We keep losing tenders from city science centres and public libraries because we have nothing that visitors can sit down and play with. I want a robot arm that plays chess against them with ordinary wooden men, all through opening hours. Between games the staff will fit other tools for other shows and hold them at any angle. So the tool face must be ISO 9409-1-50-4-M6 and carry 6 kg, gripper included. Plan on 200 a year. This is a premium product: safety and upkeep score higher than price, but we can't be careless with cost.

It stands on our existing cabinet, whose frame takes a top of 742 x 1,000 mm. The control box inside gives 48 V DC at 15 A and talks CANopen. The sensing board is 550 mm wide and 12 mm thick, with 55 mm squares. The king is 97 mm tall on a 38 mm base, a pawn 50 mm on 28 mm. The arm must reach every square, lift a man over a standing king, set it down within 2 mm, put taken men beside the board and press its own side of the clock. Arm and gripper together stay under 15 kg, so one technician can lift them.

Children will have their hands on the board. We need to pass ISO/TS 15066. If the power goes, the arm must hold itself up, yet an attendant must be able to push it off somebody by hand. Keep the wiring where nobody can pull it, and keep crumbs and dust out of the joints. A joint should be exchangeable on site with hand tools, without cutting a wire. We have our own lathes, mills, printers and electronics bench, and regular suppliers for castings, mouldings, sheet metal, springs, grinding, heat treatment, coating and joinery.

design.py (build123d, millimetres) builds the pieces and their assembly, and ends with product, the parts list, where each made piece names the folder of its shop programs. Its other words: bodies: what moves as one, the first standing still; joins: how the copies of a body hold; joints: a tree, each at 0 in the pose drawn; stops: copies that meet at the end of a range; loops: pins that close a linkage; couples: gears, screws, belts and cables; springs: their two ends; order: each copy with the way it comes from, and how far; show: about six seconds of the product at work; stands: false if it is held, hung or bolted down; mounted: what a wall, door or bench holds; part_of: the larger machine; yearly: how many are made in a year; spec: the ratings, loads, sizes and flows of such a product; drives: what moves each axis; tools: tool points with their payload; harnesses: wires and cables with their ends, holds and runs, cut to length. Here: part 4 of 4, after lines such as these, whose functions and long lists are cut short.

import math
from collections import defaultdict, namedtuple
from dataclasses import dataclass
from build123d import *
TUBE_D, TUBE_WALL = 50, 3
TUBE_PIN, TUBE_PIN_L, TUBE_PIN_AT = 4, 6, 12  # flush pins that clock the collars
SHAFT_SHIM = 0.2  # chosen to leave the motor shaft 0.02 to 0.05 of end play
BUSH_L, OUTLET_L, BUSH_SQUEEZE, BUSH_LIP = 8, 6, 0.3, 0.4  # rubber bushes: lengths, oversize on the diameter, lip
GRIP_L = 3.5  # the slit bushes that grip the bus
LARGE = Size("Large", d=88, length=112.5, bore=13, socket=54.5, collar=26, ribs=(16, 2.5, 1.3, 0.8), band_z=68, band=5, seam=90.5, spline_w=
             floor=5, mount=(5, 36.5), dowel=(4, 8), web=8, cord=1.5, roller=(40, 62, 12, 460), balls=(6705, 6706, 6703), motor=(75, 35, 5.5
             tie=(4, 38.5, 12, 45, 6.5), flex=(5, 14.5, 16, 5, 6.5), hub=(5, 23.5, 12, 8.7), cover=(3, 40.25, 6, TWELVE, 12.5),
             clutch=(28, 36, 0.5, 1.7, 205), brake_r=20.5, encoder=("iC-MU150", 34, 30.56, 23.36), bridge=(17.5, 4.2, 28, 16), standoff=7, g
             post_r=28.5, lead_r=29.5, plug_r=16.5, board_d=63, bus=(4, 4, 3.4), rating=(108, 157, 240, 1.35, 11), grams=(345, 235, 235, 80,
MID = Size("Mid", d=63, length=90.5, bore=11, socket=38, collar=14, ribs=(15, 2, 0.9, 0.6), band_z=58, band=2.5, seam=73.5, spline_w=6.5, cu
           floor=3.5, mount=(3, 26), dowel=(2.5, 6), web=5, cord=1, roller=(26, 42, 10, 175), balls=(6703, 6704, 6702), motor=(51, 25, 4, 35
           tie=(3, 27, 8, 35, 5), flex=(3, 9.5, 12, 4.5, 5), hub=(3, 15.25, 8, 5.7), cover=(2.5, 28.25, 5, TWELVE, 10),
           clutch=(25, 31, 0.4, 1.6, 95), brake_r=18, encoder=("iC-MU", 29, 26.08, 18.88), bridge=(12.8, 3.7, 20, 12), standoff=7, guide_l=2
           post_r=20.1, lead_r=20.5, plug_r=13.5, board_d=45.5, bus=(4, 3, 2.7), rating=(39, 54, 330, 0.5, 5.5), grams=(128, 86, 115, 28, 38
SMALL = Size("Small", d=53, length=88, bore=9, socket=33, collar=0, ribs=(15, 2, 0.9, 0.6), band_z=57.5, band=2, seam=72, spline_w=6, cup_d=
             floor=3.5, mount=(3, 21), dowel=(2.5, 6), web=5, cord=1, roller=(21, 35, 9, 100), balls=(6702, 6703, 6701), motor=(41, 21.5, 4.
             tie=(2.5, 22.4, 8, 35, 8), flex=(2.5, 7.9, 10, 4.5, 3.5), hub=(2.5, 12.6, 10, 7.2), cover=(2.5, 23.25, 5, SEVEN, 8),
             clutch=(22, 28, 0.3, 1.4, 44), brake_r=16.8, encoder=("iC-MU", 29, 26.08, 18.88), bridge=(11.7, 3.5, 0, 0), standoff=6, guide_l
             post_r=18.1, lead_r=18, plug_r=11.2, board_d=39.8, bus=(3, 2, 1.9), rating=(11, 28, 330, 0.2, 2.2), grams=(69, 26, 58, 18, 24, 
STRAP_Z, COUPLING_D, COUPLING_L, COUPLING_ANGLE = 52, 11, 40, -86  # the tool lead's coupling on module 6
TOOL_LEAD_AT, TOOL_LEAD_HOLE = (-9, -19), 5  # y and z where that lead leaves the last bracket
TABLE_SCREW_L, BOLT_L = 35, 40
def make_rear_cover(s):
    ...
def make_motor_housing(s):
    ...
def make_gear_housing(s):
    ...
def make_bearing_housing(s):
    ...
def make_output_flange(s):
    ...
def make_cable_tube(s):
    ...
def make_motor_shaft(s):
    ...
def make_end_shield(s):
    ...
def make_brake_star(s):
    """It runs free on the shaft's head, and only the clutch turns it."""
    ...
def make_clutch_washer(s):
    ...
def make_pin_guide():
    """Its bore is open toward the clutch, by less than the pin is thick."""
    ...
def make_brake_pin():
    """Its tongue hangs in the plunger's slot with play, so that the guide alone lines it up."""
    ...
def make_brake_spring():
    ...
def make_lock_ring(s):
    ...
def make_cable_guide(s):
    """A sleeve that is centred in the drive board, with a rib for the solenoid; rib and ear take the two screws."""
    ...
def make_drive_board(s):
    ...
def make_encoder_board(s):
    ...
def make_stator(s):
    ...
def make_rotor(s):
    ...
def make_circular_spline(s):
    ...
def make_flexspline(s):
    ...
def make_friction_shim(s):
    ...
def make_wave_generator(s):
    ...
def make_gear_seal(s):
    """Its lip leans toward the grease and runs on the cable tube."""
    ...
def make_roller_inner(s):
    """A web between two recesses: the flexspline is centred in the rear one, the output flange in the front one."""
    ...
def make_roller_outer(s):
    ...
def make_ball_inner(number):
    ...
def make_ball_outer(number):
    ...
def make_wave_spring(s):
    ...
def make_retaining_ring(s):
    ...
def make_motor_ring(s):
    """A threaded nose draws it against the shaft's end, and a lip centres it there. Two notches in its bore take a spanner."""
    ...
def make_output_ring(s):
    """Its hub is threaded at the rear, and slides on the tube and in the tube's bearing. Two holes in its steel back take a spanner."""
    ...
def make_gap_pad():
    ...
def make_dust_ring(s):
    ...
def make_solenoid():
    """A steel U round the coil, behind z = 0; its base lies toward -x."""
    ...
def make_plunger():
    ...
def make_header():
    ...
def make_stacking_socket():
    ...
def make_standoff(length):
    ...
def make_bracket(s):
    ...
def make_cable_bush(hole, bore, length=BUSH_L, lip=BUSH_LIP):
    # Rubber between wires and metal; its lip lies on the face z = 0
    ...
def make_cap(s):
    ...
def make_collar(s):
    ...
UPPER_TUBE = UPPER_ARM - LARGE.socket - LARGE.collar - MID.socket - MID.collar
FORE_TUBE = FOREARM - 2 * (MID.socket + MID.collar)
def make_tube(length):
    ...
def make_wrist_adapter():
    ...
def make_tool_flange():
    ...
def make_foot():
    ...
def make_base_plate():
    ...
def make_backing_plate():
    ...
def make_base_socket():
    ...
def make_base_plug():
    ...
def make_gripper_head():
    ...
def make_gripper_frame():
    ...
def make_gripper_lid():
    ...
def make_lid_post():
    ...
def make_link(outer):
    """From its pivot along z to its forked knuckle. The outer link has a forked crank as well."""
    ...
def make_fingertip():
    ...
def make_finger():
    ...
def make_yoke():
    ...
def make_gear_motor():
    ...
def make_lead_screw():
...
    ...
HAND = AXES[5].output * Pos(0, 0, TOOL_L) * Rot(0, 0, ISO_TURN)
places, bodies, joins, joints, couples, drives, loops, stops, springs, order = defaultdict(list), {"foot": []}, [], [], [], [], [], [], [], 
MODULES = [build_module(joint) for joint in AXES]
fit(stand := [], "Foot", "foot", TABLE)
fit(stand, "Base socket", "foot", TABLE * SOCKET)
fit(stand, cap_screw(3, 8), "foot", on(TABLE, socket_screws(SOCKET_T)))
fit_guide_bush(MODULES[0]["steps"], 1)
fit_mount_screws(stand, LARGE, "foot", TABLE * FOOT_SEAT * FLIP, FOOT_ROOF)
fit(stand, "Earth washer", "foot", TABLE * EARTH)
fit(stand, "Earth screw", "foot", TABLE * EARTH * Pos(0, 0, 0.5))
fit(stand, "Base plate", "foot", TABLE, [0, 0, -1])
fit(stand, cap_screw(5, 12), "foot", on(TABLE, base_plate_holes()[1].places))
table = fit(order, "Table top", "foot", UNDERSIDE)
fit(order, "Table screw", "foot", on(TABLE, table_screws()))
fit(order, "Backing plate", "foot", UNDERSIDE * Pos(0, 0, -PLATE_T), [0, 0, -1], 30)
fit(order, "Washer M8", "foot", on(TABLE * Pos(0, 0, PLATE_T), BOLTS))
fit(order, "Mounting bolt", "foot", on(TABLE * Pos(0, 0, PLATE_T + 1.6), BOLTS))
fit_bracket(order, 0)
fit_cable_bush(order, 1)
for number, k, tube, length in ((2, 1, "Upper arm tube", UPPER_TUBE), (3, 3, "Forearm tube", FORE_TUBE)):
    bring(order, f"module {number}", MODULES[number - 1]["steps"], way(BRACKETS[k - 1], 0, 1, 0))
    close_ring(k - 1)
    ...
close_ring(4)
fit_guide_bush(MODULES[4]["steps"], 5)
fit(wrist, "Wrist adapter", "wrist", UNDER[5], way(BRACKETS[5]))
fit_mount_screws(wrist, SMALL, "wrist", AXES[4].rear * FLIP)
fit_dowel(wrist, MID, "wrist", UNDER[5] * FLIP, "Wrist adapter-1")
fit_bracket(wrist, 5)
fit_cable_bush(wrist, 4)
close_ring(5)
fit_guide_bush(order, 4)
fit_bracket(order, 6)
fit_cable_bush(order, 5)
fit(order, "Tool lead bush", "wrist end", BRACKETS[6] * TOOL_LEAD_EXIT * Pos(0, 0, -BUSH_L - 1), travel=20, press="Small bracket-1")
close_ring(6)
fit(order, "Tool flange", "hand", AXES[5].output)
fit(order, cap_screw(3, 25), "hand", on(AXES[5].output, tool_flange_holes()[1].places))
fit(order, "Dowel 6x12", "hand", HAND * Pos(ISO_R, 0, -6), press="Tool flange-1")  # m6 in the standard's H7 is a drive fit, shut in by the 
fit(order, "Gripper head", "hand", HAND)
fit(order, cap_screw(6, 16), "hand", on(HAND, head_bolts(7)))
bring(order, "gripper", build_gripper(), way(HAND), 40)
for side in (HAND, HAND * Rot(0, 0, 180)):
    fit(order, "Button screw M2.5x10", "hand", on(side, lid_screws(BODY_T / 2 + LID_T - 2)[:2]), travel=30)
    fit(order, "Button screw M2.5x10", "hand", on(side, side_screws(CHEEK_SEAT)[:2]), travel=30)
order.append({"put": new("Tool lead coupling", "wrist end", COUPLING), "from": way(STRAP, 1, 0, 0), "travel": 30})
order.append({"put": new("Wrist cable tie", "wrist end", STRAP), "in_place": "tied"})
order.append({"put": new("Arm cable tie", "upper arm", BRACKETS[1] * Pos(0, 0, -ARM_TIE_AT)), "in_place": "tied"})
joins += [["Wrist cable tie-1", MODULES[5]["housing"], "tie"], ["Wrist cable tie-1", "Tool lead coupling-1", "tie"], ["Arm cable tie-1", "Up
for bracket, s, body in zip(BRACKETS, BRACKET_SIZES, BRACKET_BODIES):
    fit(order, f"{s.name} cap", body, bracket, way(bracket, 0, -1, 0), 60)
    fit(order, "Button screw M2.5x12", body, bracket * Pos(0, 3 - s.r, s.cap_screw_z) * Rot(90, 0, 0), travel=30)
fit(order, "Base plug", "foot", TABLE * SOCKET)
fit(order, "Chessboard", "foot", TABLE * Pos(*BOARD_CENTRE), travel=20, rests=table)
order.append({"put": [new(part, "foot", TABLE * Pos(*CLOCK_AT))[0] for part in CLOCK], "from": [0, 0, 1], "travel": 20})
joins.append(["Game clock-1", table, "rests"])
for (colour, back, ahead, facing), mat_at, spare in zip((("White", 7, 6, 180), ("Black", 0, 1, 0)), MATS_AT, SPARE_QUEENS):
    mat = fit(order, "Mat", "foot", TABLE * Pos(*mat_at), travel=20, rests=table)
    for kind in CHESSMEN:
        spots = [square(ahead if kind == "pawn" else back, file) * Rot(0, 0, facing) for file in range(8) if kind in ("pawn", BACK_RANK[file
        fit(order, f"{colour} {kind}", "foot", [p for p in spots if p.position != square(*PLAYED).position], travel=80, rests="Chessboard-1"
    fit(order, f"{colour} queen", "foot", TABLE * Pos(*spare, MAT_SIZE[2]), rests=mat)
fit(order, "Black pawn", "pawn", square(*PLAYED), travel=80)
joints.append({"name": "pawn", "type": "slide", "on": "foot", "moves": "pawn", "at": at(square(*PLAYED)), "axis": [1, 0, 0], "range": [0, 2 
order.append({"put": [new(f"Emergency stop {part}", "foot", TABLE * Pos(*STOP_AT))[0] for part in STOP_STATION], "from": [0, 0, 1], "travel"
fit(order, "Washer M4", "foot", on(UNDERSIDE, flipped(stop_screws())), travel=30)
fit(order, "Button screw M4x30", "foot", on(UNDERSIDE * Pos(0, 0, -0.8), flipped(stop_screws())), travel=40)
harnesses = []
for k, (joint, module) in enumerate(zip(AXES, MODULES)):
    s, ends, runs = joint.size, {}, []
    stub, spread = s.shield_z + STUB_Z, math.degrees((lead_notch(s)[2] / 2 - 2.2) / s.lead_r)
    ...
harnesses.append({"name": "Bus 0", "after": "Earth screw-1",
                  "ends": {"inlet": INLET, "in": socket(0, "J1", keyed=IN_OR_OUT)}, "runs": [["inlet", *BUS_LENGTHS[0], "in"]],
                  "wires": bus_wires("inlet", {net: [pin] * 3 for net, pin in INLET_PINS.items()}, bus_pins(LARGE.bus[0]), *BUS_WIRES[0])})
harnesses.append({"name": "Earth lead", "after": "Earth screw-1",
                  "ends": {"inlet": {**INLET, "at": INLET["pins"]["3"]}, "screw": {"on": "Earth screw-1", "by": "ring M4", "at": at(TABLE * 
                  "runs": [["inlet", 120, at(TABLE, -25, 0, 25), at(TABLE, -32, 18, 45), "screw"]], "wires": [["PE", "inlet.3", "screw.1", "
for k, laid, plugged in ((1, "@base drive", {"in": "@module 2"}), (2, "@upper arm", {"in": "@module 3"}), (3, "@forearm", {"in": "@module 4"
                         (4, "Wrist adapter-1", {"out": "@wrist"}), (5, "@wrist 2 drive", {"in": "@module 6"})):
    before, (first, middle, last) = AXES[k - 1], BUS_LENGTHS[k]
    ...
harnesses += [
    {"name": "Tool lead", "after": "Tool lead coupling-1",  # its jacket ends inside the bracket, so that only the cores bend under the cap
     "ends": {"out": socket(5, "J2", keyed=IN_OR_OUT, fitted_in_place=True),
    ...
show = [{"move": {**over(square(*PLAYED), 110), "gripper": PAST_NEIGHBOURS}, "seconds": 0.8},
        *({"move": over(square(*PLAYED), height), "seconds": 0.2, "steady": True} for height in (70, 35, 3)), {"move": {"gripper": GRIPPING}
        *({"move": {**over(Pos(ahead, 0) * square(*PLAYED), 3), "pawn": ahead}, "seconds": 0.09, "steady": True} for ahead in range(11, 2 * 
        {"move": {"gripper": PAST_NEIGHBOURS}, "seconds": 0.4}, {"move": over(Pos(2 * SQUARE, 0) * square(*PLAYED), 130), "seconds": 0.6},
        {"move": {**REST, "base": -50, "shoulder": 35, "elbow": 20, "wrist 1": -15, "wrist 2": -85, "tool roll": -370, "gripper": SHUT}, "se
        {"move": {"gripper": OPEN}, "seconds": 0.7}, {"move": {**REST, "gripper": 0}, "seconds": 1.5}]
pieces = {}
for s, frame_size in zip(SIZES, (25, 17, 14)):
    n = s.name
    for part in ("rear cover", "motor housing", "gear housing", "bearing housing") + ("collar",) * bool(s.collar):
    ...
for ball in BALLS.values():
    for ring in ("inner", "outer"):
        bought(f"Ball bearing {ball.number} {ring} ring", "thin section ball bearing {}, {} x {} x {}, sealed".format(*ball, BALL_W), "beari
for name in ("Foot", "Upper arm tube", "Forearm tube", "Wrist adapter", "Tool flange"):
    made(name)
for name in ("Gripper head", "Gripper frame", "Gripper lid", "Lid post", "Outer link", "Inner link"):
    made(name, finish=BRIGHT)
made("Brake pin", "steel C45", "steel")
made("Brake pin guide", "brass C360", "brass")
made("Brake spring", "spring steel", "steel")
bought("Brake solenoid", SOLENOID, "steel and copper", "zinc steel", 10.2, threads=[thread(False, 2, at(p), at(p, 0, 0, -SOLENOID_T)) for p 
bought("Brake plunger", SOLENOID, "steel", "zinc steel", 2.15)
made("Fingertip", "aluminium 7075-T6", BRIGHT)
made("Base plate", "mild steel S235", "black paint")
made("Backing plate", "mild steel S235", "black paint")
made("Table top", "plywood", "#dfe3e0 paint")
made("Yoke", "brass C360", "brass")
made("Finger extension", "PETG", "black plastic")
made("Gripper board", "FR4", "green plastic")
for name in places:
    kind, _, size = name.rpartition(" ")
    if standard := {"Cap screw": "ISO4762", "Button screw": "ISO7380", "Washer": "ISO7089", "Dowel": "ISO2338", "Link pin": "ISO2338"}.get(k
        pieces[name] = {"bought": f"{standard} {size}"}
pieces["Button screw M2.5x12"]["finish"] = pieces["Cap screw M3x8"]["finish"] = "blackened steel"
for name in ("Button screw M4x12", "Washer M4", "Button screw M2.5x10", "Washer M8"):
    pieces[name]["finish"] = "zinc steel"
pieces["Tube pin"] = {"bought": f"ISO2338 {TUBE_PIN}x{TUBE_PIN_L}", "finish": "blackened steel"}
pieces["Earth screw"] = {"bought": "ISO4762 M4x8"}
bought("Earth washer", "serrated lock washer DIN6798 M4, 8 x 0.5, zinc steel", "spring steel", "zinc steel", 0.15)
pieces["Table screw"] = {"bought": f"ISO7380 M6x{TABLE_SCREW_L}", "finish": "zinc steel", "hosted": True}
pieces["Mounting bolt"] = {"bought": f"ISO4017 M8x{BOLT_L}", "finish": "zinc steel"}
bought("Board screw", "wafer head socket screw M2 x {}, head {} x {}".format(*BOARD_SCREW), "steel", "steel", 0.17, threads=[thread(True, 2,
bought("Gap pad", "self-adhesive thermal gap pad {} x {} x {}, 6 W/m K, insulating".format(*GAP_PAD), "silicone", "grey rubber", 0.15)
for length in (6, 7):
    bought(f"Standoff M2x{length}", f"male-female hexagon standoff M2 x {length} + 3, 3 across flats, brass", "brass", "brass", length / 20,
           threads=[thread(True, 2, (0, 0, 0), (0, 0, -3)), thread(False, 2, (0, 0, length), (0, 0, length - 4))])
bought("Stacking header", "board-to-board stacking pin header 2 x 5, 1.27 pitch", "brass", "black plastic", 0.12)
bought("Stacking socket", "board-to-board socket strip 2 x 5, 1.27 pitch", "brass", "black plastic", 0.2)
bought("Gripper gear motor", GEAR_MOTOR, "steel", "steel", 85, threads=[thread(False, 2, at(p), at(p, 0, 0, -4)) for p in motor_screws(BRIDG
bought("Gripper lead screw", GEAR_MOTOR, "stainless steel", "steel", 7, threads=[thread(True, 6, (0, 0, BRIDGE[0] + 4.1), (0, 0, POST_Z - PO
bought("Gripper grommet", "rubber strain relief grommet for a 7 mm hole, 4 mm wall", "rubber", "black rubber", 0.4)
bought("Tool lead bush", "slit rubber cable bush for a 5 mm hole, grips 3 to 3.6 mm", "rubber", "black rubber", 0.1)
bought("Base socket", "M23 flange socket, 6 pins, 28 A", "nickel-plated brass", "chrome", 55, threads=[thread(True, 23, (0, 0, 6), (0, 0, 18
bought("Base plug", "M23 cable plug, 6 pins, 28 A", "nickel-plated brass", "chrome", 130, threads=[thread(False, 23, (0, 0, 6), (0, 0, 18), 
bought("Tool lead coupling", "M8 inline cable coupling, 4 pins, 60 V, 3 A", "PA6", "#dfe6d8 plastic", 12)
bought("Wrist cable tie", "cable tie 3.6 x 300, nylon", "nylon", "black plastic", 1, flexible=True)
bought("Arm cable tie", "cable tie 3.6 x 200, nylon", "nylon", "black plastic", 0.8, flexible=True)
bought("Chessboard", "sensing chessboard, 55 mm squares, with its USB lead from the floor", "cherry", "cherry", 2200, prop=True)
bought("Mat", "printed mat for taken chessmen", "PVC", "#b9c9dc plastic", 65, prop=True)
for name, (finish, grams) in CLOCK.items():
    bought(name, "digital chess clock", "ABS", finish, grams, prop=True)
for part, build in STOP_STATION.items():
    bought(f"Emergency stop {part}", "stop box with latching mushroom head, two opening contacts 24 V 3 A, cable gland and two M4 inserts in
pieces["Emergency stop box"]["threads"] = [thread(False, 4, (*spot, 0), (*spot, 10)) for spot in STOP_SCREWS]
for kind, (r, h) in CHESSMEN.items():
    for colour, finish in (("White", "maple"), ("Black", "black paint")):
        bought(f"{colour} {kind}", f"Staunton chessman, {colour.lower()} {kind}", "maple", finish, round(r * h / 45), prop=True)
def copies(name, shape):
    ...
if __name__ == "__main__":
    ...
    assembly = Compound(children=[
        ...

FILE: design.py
        *copies("Large brake star", make_brake_star(LARGE)),  # Large brake star
        *copies("Large wave spring", make_wave_spring(LARGE)),  # Large wave spring
        *copies("Large retaining ring", make_retaining_ring(LARGE)),  # Large retaining ring

        *copies("Large motor encoder ring", make_motor_ring(LARGE)),  # Large motor encoder ring
        *copies("Brake pin guide", make_pin_guide()),  # Brake pin guide
        *copies("Cap screw M2x6", make_cap_screw(2, 6)),  # Cap screw M2x6
        *copies("Standoff M2x7", make_standoff(7)),  # Standoff M2x7
        *copies("Large encoder board", make_encoder_board(LARGE)),  # Large encoder board
        *copies("Stacking header", make_header()),  # Stacking header
        *copies("Cap screw M2x4", make_cap_screw(2, 4)),  # Cap screw M2x4
        *copies("Large crossed roller bearing inner ring", make_roller_inner(LARGE)),  # Large crossed roller bearing inner ring
        *copies("Large crossed roller bearing outer ring", make_roller_outer(LARGE)),  # Large crossed roller bearing outer ring
        *copies("Large friction shim", make_friction_shim(LARGE)),  # Large friction shim
        *copies("Large flexspline", make_flexspline(LARGE)),  # Large flexspline
        *copies("Large cable tube", make_cable_tube(LARGE)),  # Large cable tube
        *copies("Large output flange", make_output_flange(LARGE)),  # Large output flange
        *copies("Large dust ring", make_dust_ring(LARGE)),  # Large dust ring
        *copies("Large outlet bush", make_cable_bush(2 * LARGE.tube_r + 0.2, LARGE.bore, OUTLET_L)),  # Large outlet bush
        *copies("Dowel 4x8", make_dowel(4, 8)),  # Dowel 4x8
        *copies("Large drive board", make_drive_board(LARGE)),  # Large drive board
        *copies("Stacking socket", make_stacking_socket()),  # Stacking socket
        *copies("Large cable guide", make_cable_guide(LARGE)),  # Large cable guide
        *copies("Brake solenoid", make_solenoid()),  # Brake solenoid
        *copies("Board screw", make_board_screw()),  # Board screw
        *copies("Brake spring", make_brake_spring()),  # Brake spring
        *copies("Brake plunger", make_plunger()),  # Brake plunger
        *copies("Brake pin", make_brake_pin()),  # Brake pin
        *copies("Dowel 1.5x4", make_dowel(1.5, 4)),  # Dowel 1.5x4
        *copies("Large rear cover", make_rear_cover(LARGE)),  # Large rear cover
        *copies("Large motor housing", make_motor_housing(LARGE)),  # Large motor housing
        *copies("Dowel 2.5x6", make_dowel(2.5, 6)),  # Dowel 2.5x6
        *copies("Large motor stator", make_stator(LARGE)),  # Large motor stator
        *copies("Large wave generator", make_wave_generator(LARGE)),  # Large wave generator
        *copies("Large gear seal", make_gear_seal(LARGE)),  # Large gear seal
        *copies("Large circular spline", make_circular_spline(LARGE)),  # Large circular spline
        *copies("Large gear housing", make_gear_housing(LARGE)),  # Large gear housing
        *copies("Large bearing housing", make_bearing_housing(LARGE)),  # Large bearing housing
        *copies("Cap screw M4x45", make_cap_screw(4, 45)),  # Cap screw M4x45
        *copies("Large output encoder ring", make_output_ring(LARGE)),  # Large output encoder ring
        *copies("Large lock ring", make_lock_ring(LARGE)),  # Large lock ring
        *copies("Gap pad", make_gap_pad()),  # Gap pad
        *copies("Cap screw M3x16", make_cap_screw(3, 16)),  # Cap screw M3x16
        *copies("Mid motor shaft", make_motor_shaft(MID)),  # Mid motor shaft
        *copies("Ball bearing 6702 inner ring", make_ball_inner(6702)),  # Ball bearing 6702 inner ring
        *copies("Ball bearing 6702 outer ring", make_ball_outer(6702)),  # Ball bearing 6702 outer ring
        *copies("Mid end shield", make_end_shield(MID)),  # Mid end shield
        *copies("Ball bearing 6704 inner ring", make_ball_inner(6704)),  # Ball bearing 6704 inner ring
        *copies("Ball bearing 6704 outer ring", make_ball_outer(6704)),  # Ball bearing 6704 outer ring
        *copies("Mid motor rotor", make_rotor(MID)),  # Mid motor rotor
        *copies("Mid shaft shim", make_washer(MID.front_ball.bore + 0.1, MID.front_ball.bore + 2, SHAFT_SHIM)),  # Mid shaft shim
        *copies("Mid clutch washer", make_clutch_washer(MID)),  # Mid clutch washer
        *copies("Mid brake star", make_brake_star(MID)),  # Mid brake star
        *copies("Mid wave spring", make_wave_spring(MID)),  # Mid wave spring
        *copies("Mid retaining ring", make_retaining_ring(MID)),  # Mid retaining ring
        *copies("Mid motor encoder ring", make_motor_ring(MID)),  # Mid motor encoder ring
        *copies("Mid encoder board", make_encoder_board(MID)),  # Mid encoder board
        *copies("Mid crossed roller bearing inner ring", make_roller_inner(MID)),  # Mid crossed roller bearing inner ring
        *copies("Mid crossed roller bearing outer ring", make_roller_outer(MID)),  # Mid crossed roller bearing outer ring
        *copies("Mid friction shim", make_friction_shim(MID)),  # Mid friction shim
        *copies("Mid flexspline", make_flexspline(MID)),  # Mid flexspline
        *copies("Mid cable tube", make_cable_tube(MID)),  # Mid cable tube
        *copies("Cap screw M3x12", make_cap_screw(3, 12)),  # Cap screw M3x12
        *copies("Mid output flange", make_output_flange(MID)),  # Mid output flange
        *copies("Mid dust ring", make_dust_ring(MID)),  # Mid dust ring
        *copies("Mid outlet bush", make_cable_bush(2 * MID.tube_r + 0.2, MID.bore, OUTLET_L)),  # Mid outlet bush
        *copies("Mid drive board", make_drive_board(MID)),  # Mid drive board
        *copies("Mid cable guide", make_cable_guide(MID)),  # Mid cable guide
        *copies("Mid rear cover", make_rear_cover(MID)),  # Mid rear cover
        *copies("Mid motor housing", make_motor_housing(MID)),  # Mid motor housing
        *copies("Mid motor stator", make_stator(MID)),  # Mid motor stator
        *copies("Mid wave generator", make_wave_generator(MID)),  # Mid wave generator
        *copies("Mid gear seal", make_gear_seal(MID)),  # Mid gear seal
        *copies("Mid circular spline", make_circular_spline(MID)),  # Mid circular spline
        *copies("Mid gear housing", make_gear_housing(MID)),  # Mid gear housing
        *copies("Mid bearing housing", make_bearing_housing(MID)),  # Mid bearing housing
        *copies("Cap screw M3x35", make_cap_screw(3, 35)),  # Cap screw M3x35
        *copies("Cap screw M3x8", make_cap_screw(3, 8)),  # Cap screw M3x8
        *copies("Mid output encoder ring", make_output_ring(MID)),  # Mid output encoder ring
        *copies("Mid lock ring", make_lock_ring(MID)),  # Mid lock ring
        *copies("Cap screw M2.5x16", make_cap_screw(2.5, 16)),  # Cap screw M2.5x16
        *copies("Small motor shaft", make_motor_shaft(SMALL)),  # Small motor shaft
        *copies("Ball bearing 6701 inner ring", make_ball_inner(6701)),  # Ball bearing 6701 inner ring
        *copies("Ball bearing 6701 outer ring", make_ball_outer(6701)),  # Ball bearing 6701 outer ring
        *copies("Small end shield", make_end_shield(SMALL)),  # Small end shield
        *copies("Small motor rotor", make_rotor(SMALL)),  # Small motor rotor
        *copies("Small shaft shim", make_washer(SMALL.front_ball.bore + 0.1, SMALL.front_ball.bore + 2, SHAFT_SHIM)),  # Small shaft shim
        *copies("Small clutch washer", make_clutch_washer(SMALL)),  # Small clutch washer
        *copies("Small brake star", make_brake_star(SMALL)),  # Small brake star
        *copies("Small wave spring", make_wave_spring(SMALL)),  # Small wave spring
        *copies("Small retaining ring", make_retaining_ring(SMALL)),  # Small retaining ring
        *copies("Small motor encoder ring", make_motor_ring(SMALL)),  # Small motor encoder ring
        *copies("Small encoder board", make_encoder_board(SMALL)),  # Small encoder board
        *copies("Standoff M2x6", make_standoff(6)),  # Standoff M2x6
        *copies("Small crossed roller bearing inner ring", make_roller_inner(SMALL)),  # Small crossed roller bearing inner ring
        *copies("Small crossed roller bearing outer ring", make_roller_outer(SMALL)),  # Small crossed roller bearing outer ring
        *copies("Small friction shim", make_friction_shim(SMALL)),  # Small friction shim
        *copies("Small flexspline", make_flexspline(SMALL)),  # Small flexspline
        *copies("Small cable tube", make_cable_tube(SMALL)),  # Small cable tube
        *copies("Cap screw M2.5x10", make_cap_screw(2.5, 10)),  # Cap screw M2.5x10
        *copies("Small output flange", make_output_flange(SMALL)),  # Small output flange
        *copies("Small dust ring", make_dust_ring(SMALL)),  # Small dust ring
        *copies("Small outlet bush", make_cable_bush(2 * SMALL.tube_r + 0.2, SMALL.bore, OUTLET_L)),  # Small outlet bush
        *copies("Small drive board", make_drive_board(SMALL)),  # Small drive board
        *copies("Small cable guide", make_cable_guide(SMALL)),  # Small cable guide
        *copies("Small rear cover", make_rear_cover(SMALL)),  # Small rear cover
        *copies("Small motor housing", make_motor_housing(SMALL)),  # Small motor housing
        *copies("Small motor stator", make_stator(SMALL)),  # Small motor stator
        *copies("Small wave generator", make_wave_generator(SMALL)),  # Small wave generator
        *copies("Small gear seal", make_gear_seal(SMALL)),  # Small gear seal
        *copies("Small circular spline", make_circular_spline(SMALL)),  # Small circular spline
        *copies("Small gear housing", make_gear_housing(SMALL)),  # Small gear housing
        *copies("Small bearing housing", make_bearing_housing(SMALL)),  # Small bearing housing
        *copies("Cap screw M2.5x35", make_cap_screw(2.5, 35)),  # Cap screw M2.5x35
        *copies("Small output encoder ring", make_output_ring(SMALL)),  # Small output encoder ring
        *copies("Small lock ring", make_lock_ring(SMALL)),  # Small lock ring
        *copies("Foot", make_foot()),  # Foot
        *copies("Base socket", make_base_socket()),  # Base socket
        *copies("Large guide bush", make_cable_bush(LARGE.bore, LARGE.bus[2], GRIP_L)),  # Large guide bush
        *copies("Cap screw M5x16", make_cap_screw(5, 16)),  # Cap screw M5x16
        *copies("Earth washer", make_washer(4.3, 8, 0.5)),  # Earth washer
        *copies("Earth screw", make_cap_screw(4, 8)),  # Earth screw
        *copies("Base plate", make_base_plate()),  # Base plate
        *copies("Cap screw M5x12", make_cap_screw(5, 12)),  # Cap screw M5x12
        *copies("Table top", make_table_top()),  # Table top
        *copies("Table screw", make_button_screw(6, TABLE_SCREW_L)),  # Table screw
        *copies("Backing plate", make_backing_plate()),  # Backing plate
        *copies("Washer M8", make_washer(8.4, 16, 1.6)),  # Washer M8
        *copies("Mounting bolt", make_hexagon_bolt()),  # Mounting bolt
        *copies("Large bracket", make_bracket(LARGE)),  # Large bracket
        *copies("Large cable bush", make_cable_bush(LARGE.way_d, LARGE.bus[2], GRIP_L, lip=0)),  # Large cable bush
        *copies("Upper arm tube", make_tube(UPPER_TUBE)),  # Upper arm tube
        *copies("Large collar", make_collar(LARGE)),  # Large collar
        *copies("Tube pin", make_dowel(TUBE_PIN, TUBE_PIN_L)),  # Tube pin
        *copies("Mid collar", make_collar(MID)),  # Mid collar
        *copies("Mid bracket", make_bracket(MID)),  # Mid bracket
        *copies("Mid cable bush", make_cable_bush(MID.way_d, MID.bus[2], GRIP_L, lip=0)),  # Mid cable bush
        *copies("Cap screw M3x10", make_cap_screw(3, 10)),  # Cap screw M3x10
        *copies("Forearm tube", make_tube(FORE_TUBE)),  # Forearm tube
        *copies("Mid guide bush", make_cable_bush(MID.bore, MID.bus[2], GRIP_L)),  # Mid guide bush
        *copies("Small guide bush", make_cable_bush(SMALL.bore, SMALL.bus[2], GRIP_L)),  # Small guide bush
        *copies("Wrist adapter", make_wrist_adapter()),  # Wrist adapter
        *copies("Small bracket", make_bracket(SMALL)),  # Small bracket
        *copies("Small cable bush", make_cable_bush(SMALL.way_d, SMALL.bus[2], GRIP_L, lip=0)),  # Small cable bush
        *copies("Tool lead bush", make_cable_bush(TOOL_LEAD_HOLE, 3, lip=0)),  # Tool lead bush
        *copies("Tool flange", make_tool_flange()),  # Tool flange
        *copies("Cap screw M3x25", make_cap_screw(3, 25)),  # Cap screw M3x25
        *copies("Dowel 6x12", make_dowel(6, 12)),  # Dowel 6x12
        *copies("Gripper head", make_gripper_head()),  # Gripper head
        *copies("Cap screw M6x16", make_cap_screw(6, 16)),  # Cap screw M6x16
        *copies("Gripper frame", make_gripper_frame()),  # Gripper frame
        *copies("Gripper grommet", make_grommet()),  # Gripper grommet
        *copies("Gripper gear motor", make_gear_motor()),  # Gripper gear motor
        *copies("Gripper lead screw", make_lead_screw()),  # Gripper lead screw
        *copies("Cap screw M2x8", make_cap_screw(2, 8)),  # Cap screw M2x8
        *copies("Yoke", make_yoke()),  # Yoke
        *copies("Fingertip", make_fingertip()),  # Fingertip
        *copies("Finger extension", make_finger()),  # Finger extension
        *copies("Washer M4", make_washer(4.3, 9, 0.8)),  # Washer M4
        *copies("Button screw M4x12", make_button_screw(4, 12)),  # Button screw M4x12
        *copies("Outer link", make_link(True)),  # Outer link
        *copies("Inner link", make_link(False)),  # Inner link
        *copies("Link pin 3x35", make_dowel(3, 35)),  # Link pin 3x35
        *copies("Link pin 3x24", make_dowel(3, 24)),  # Link pin 3x24
        *copies("Link pin 3x22", make_dowel(3, 22)),  # Link pin 3x22
        *copies("Gripper lid", make_gripper_lid()),  # Gripper lid
        *copies("Lid post", make_lid_post()),  # Lid post
        *copies("Gripper board", make_gripper_board()),  # Gripper board
        *copies("Button screw M2.5x10", make_button_screw(2.5, 10)),  # Button screw M2.5x10
        *copies("Tool lead coupling", make_coupling()),  # Tool lead coupling
        *copies("Wrist cable tie", make_cable_tie(SMALL.r, COUPLING_D)),  # Wrist cable tie
        *copies("Arm cable tie", make_cable_tie(TUBE_D / 2)),  # Arm cable tie
        *copies("Large cap", make_cap(LARGE)),  # Large cap
        *copies("Button screw M2.5x12", make_button_screw(2.5, 12)),  # Button screw M2.5x12
        *copies("Mid cap", make_cap(MID)),  # Mid cap
        *copies("Small cap", make_cap(SMALL)),  # Small cap
        *copies("Base plug", make_base_plug()),  # Base plug
        *copies("Chessboard", make_chessboard()),  # Chessboard
        *copies("Game clock", make_clock()),  # Game clock
        *copies("Game clock rocker", make_clock_rocker()),  # Game clock rocker
        *copies("Game clock display", make_clock_display()),  # Game clock display
        *copies("Mat", make_mat()),  # Mat
        *copies("White pawn", make_chessman("pawn")),  # White pawn
        *copies("White rook", make_chessman("rook")),  # White rook
        *copies("White knight", make_chessman("knight")),  # White knight
        *copies("White bishop", make_chessman("bishop")),  # White bishop
        *copies("White queen", make_chessman("queen")),  # White queen
        *copies("White king", make_chessman("king")),  # White king
        *copies("Black pawn", make_chessman("pawn")),  # Black pawn
        *copies("Black rook", make_chessman("rook")),  # Black rook
        *copies("Black knight", make_chessman("knight")),  # Black knight
        *copies("Black bishop", make_chessman("bishop")),  # Black bishop
        *copies("Black queen", make_chessman("queen")),  # Black queen
        *copies("Black king", make_chessman("king")),  # Black king
        *copies("Emergency stop box", make_stop_box()),  # Emergency stop box
        *copies("Emergency stop lid", make_stop_lid()),  # Emergency stop lid
        *copies("Emergency stop gland", make_stop_gland()),  # Emergency stop gland
        *copies("Emergency stop collar", make_stop_collar()),  # Emergency stop collar
        *copies("Emergency stop button", make_stop_button()),  # Emergency stop button
        *copies("Button screw M4x30", make_button_screw(4, 30)),  # Button screw M4x30
    ])

product = {
    "name": "Chess-playing six-axis collaborative robot arm",
    "yearly": 200,
    "pieces": pieces,
    "bodies": bodies,
    "joins": joins,
    "joints": joints,  # the axes' own ranges; within them the controller keeps the arm off the table and off itself
    "stops": stops,
    "springs": springs,
    "loops": loops,
    "couples": couples,
    # Rated is motor x ratio x efficiency, up to the gear's mean torque: 108, 39 and 11 N m. The payload includes the gripper, and stretched out level asks 37 N m of the elbow.
    "drives": drives,
    "tools": [{"on": "Tool flange-1", "at": at(HAND), "payload_kg": 6}],
    "harnesses": harnesses,
    "order": order,
    "show": show,
    "stands": False,
    "mounted": [table],
    "part_of": "chess station, whose cabinet carries the arm and holds its control box",
    "spec": {"grams": 12600 + 700 + 10600,
             "volts": 48, "watts": 720, "mates": [["Tool flange-1", "PCD 50"]],
             "loads": [{"on": "Tool flange-1", "newtons": 60, "way": [0, 0, -1], "at": at(HAND)}]},
}
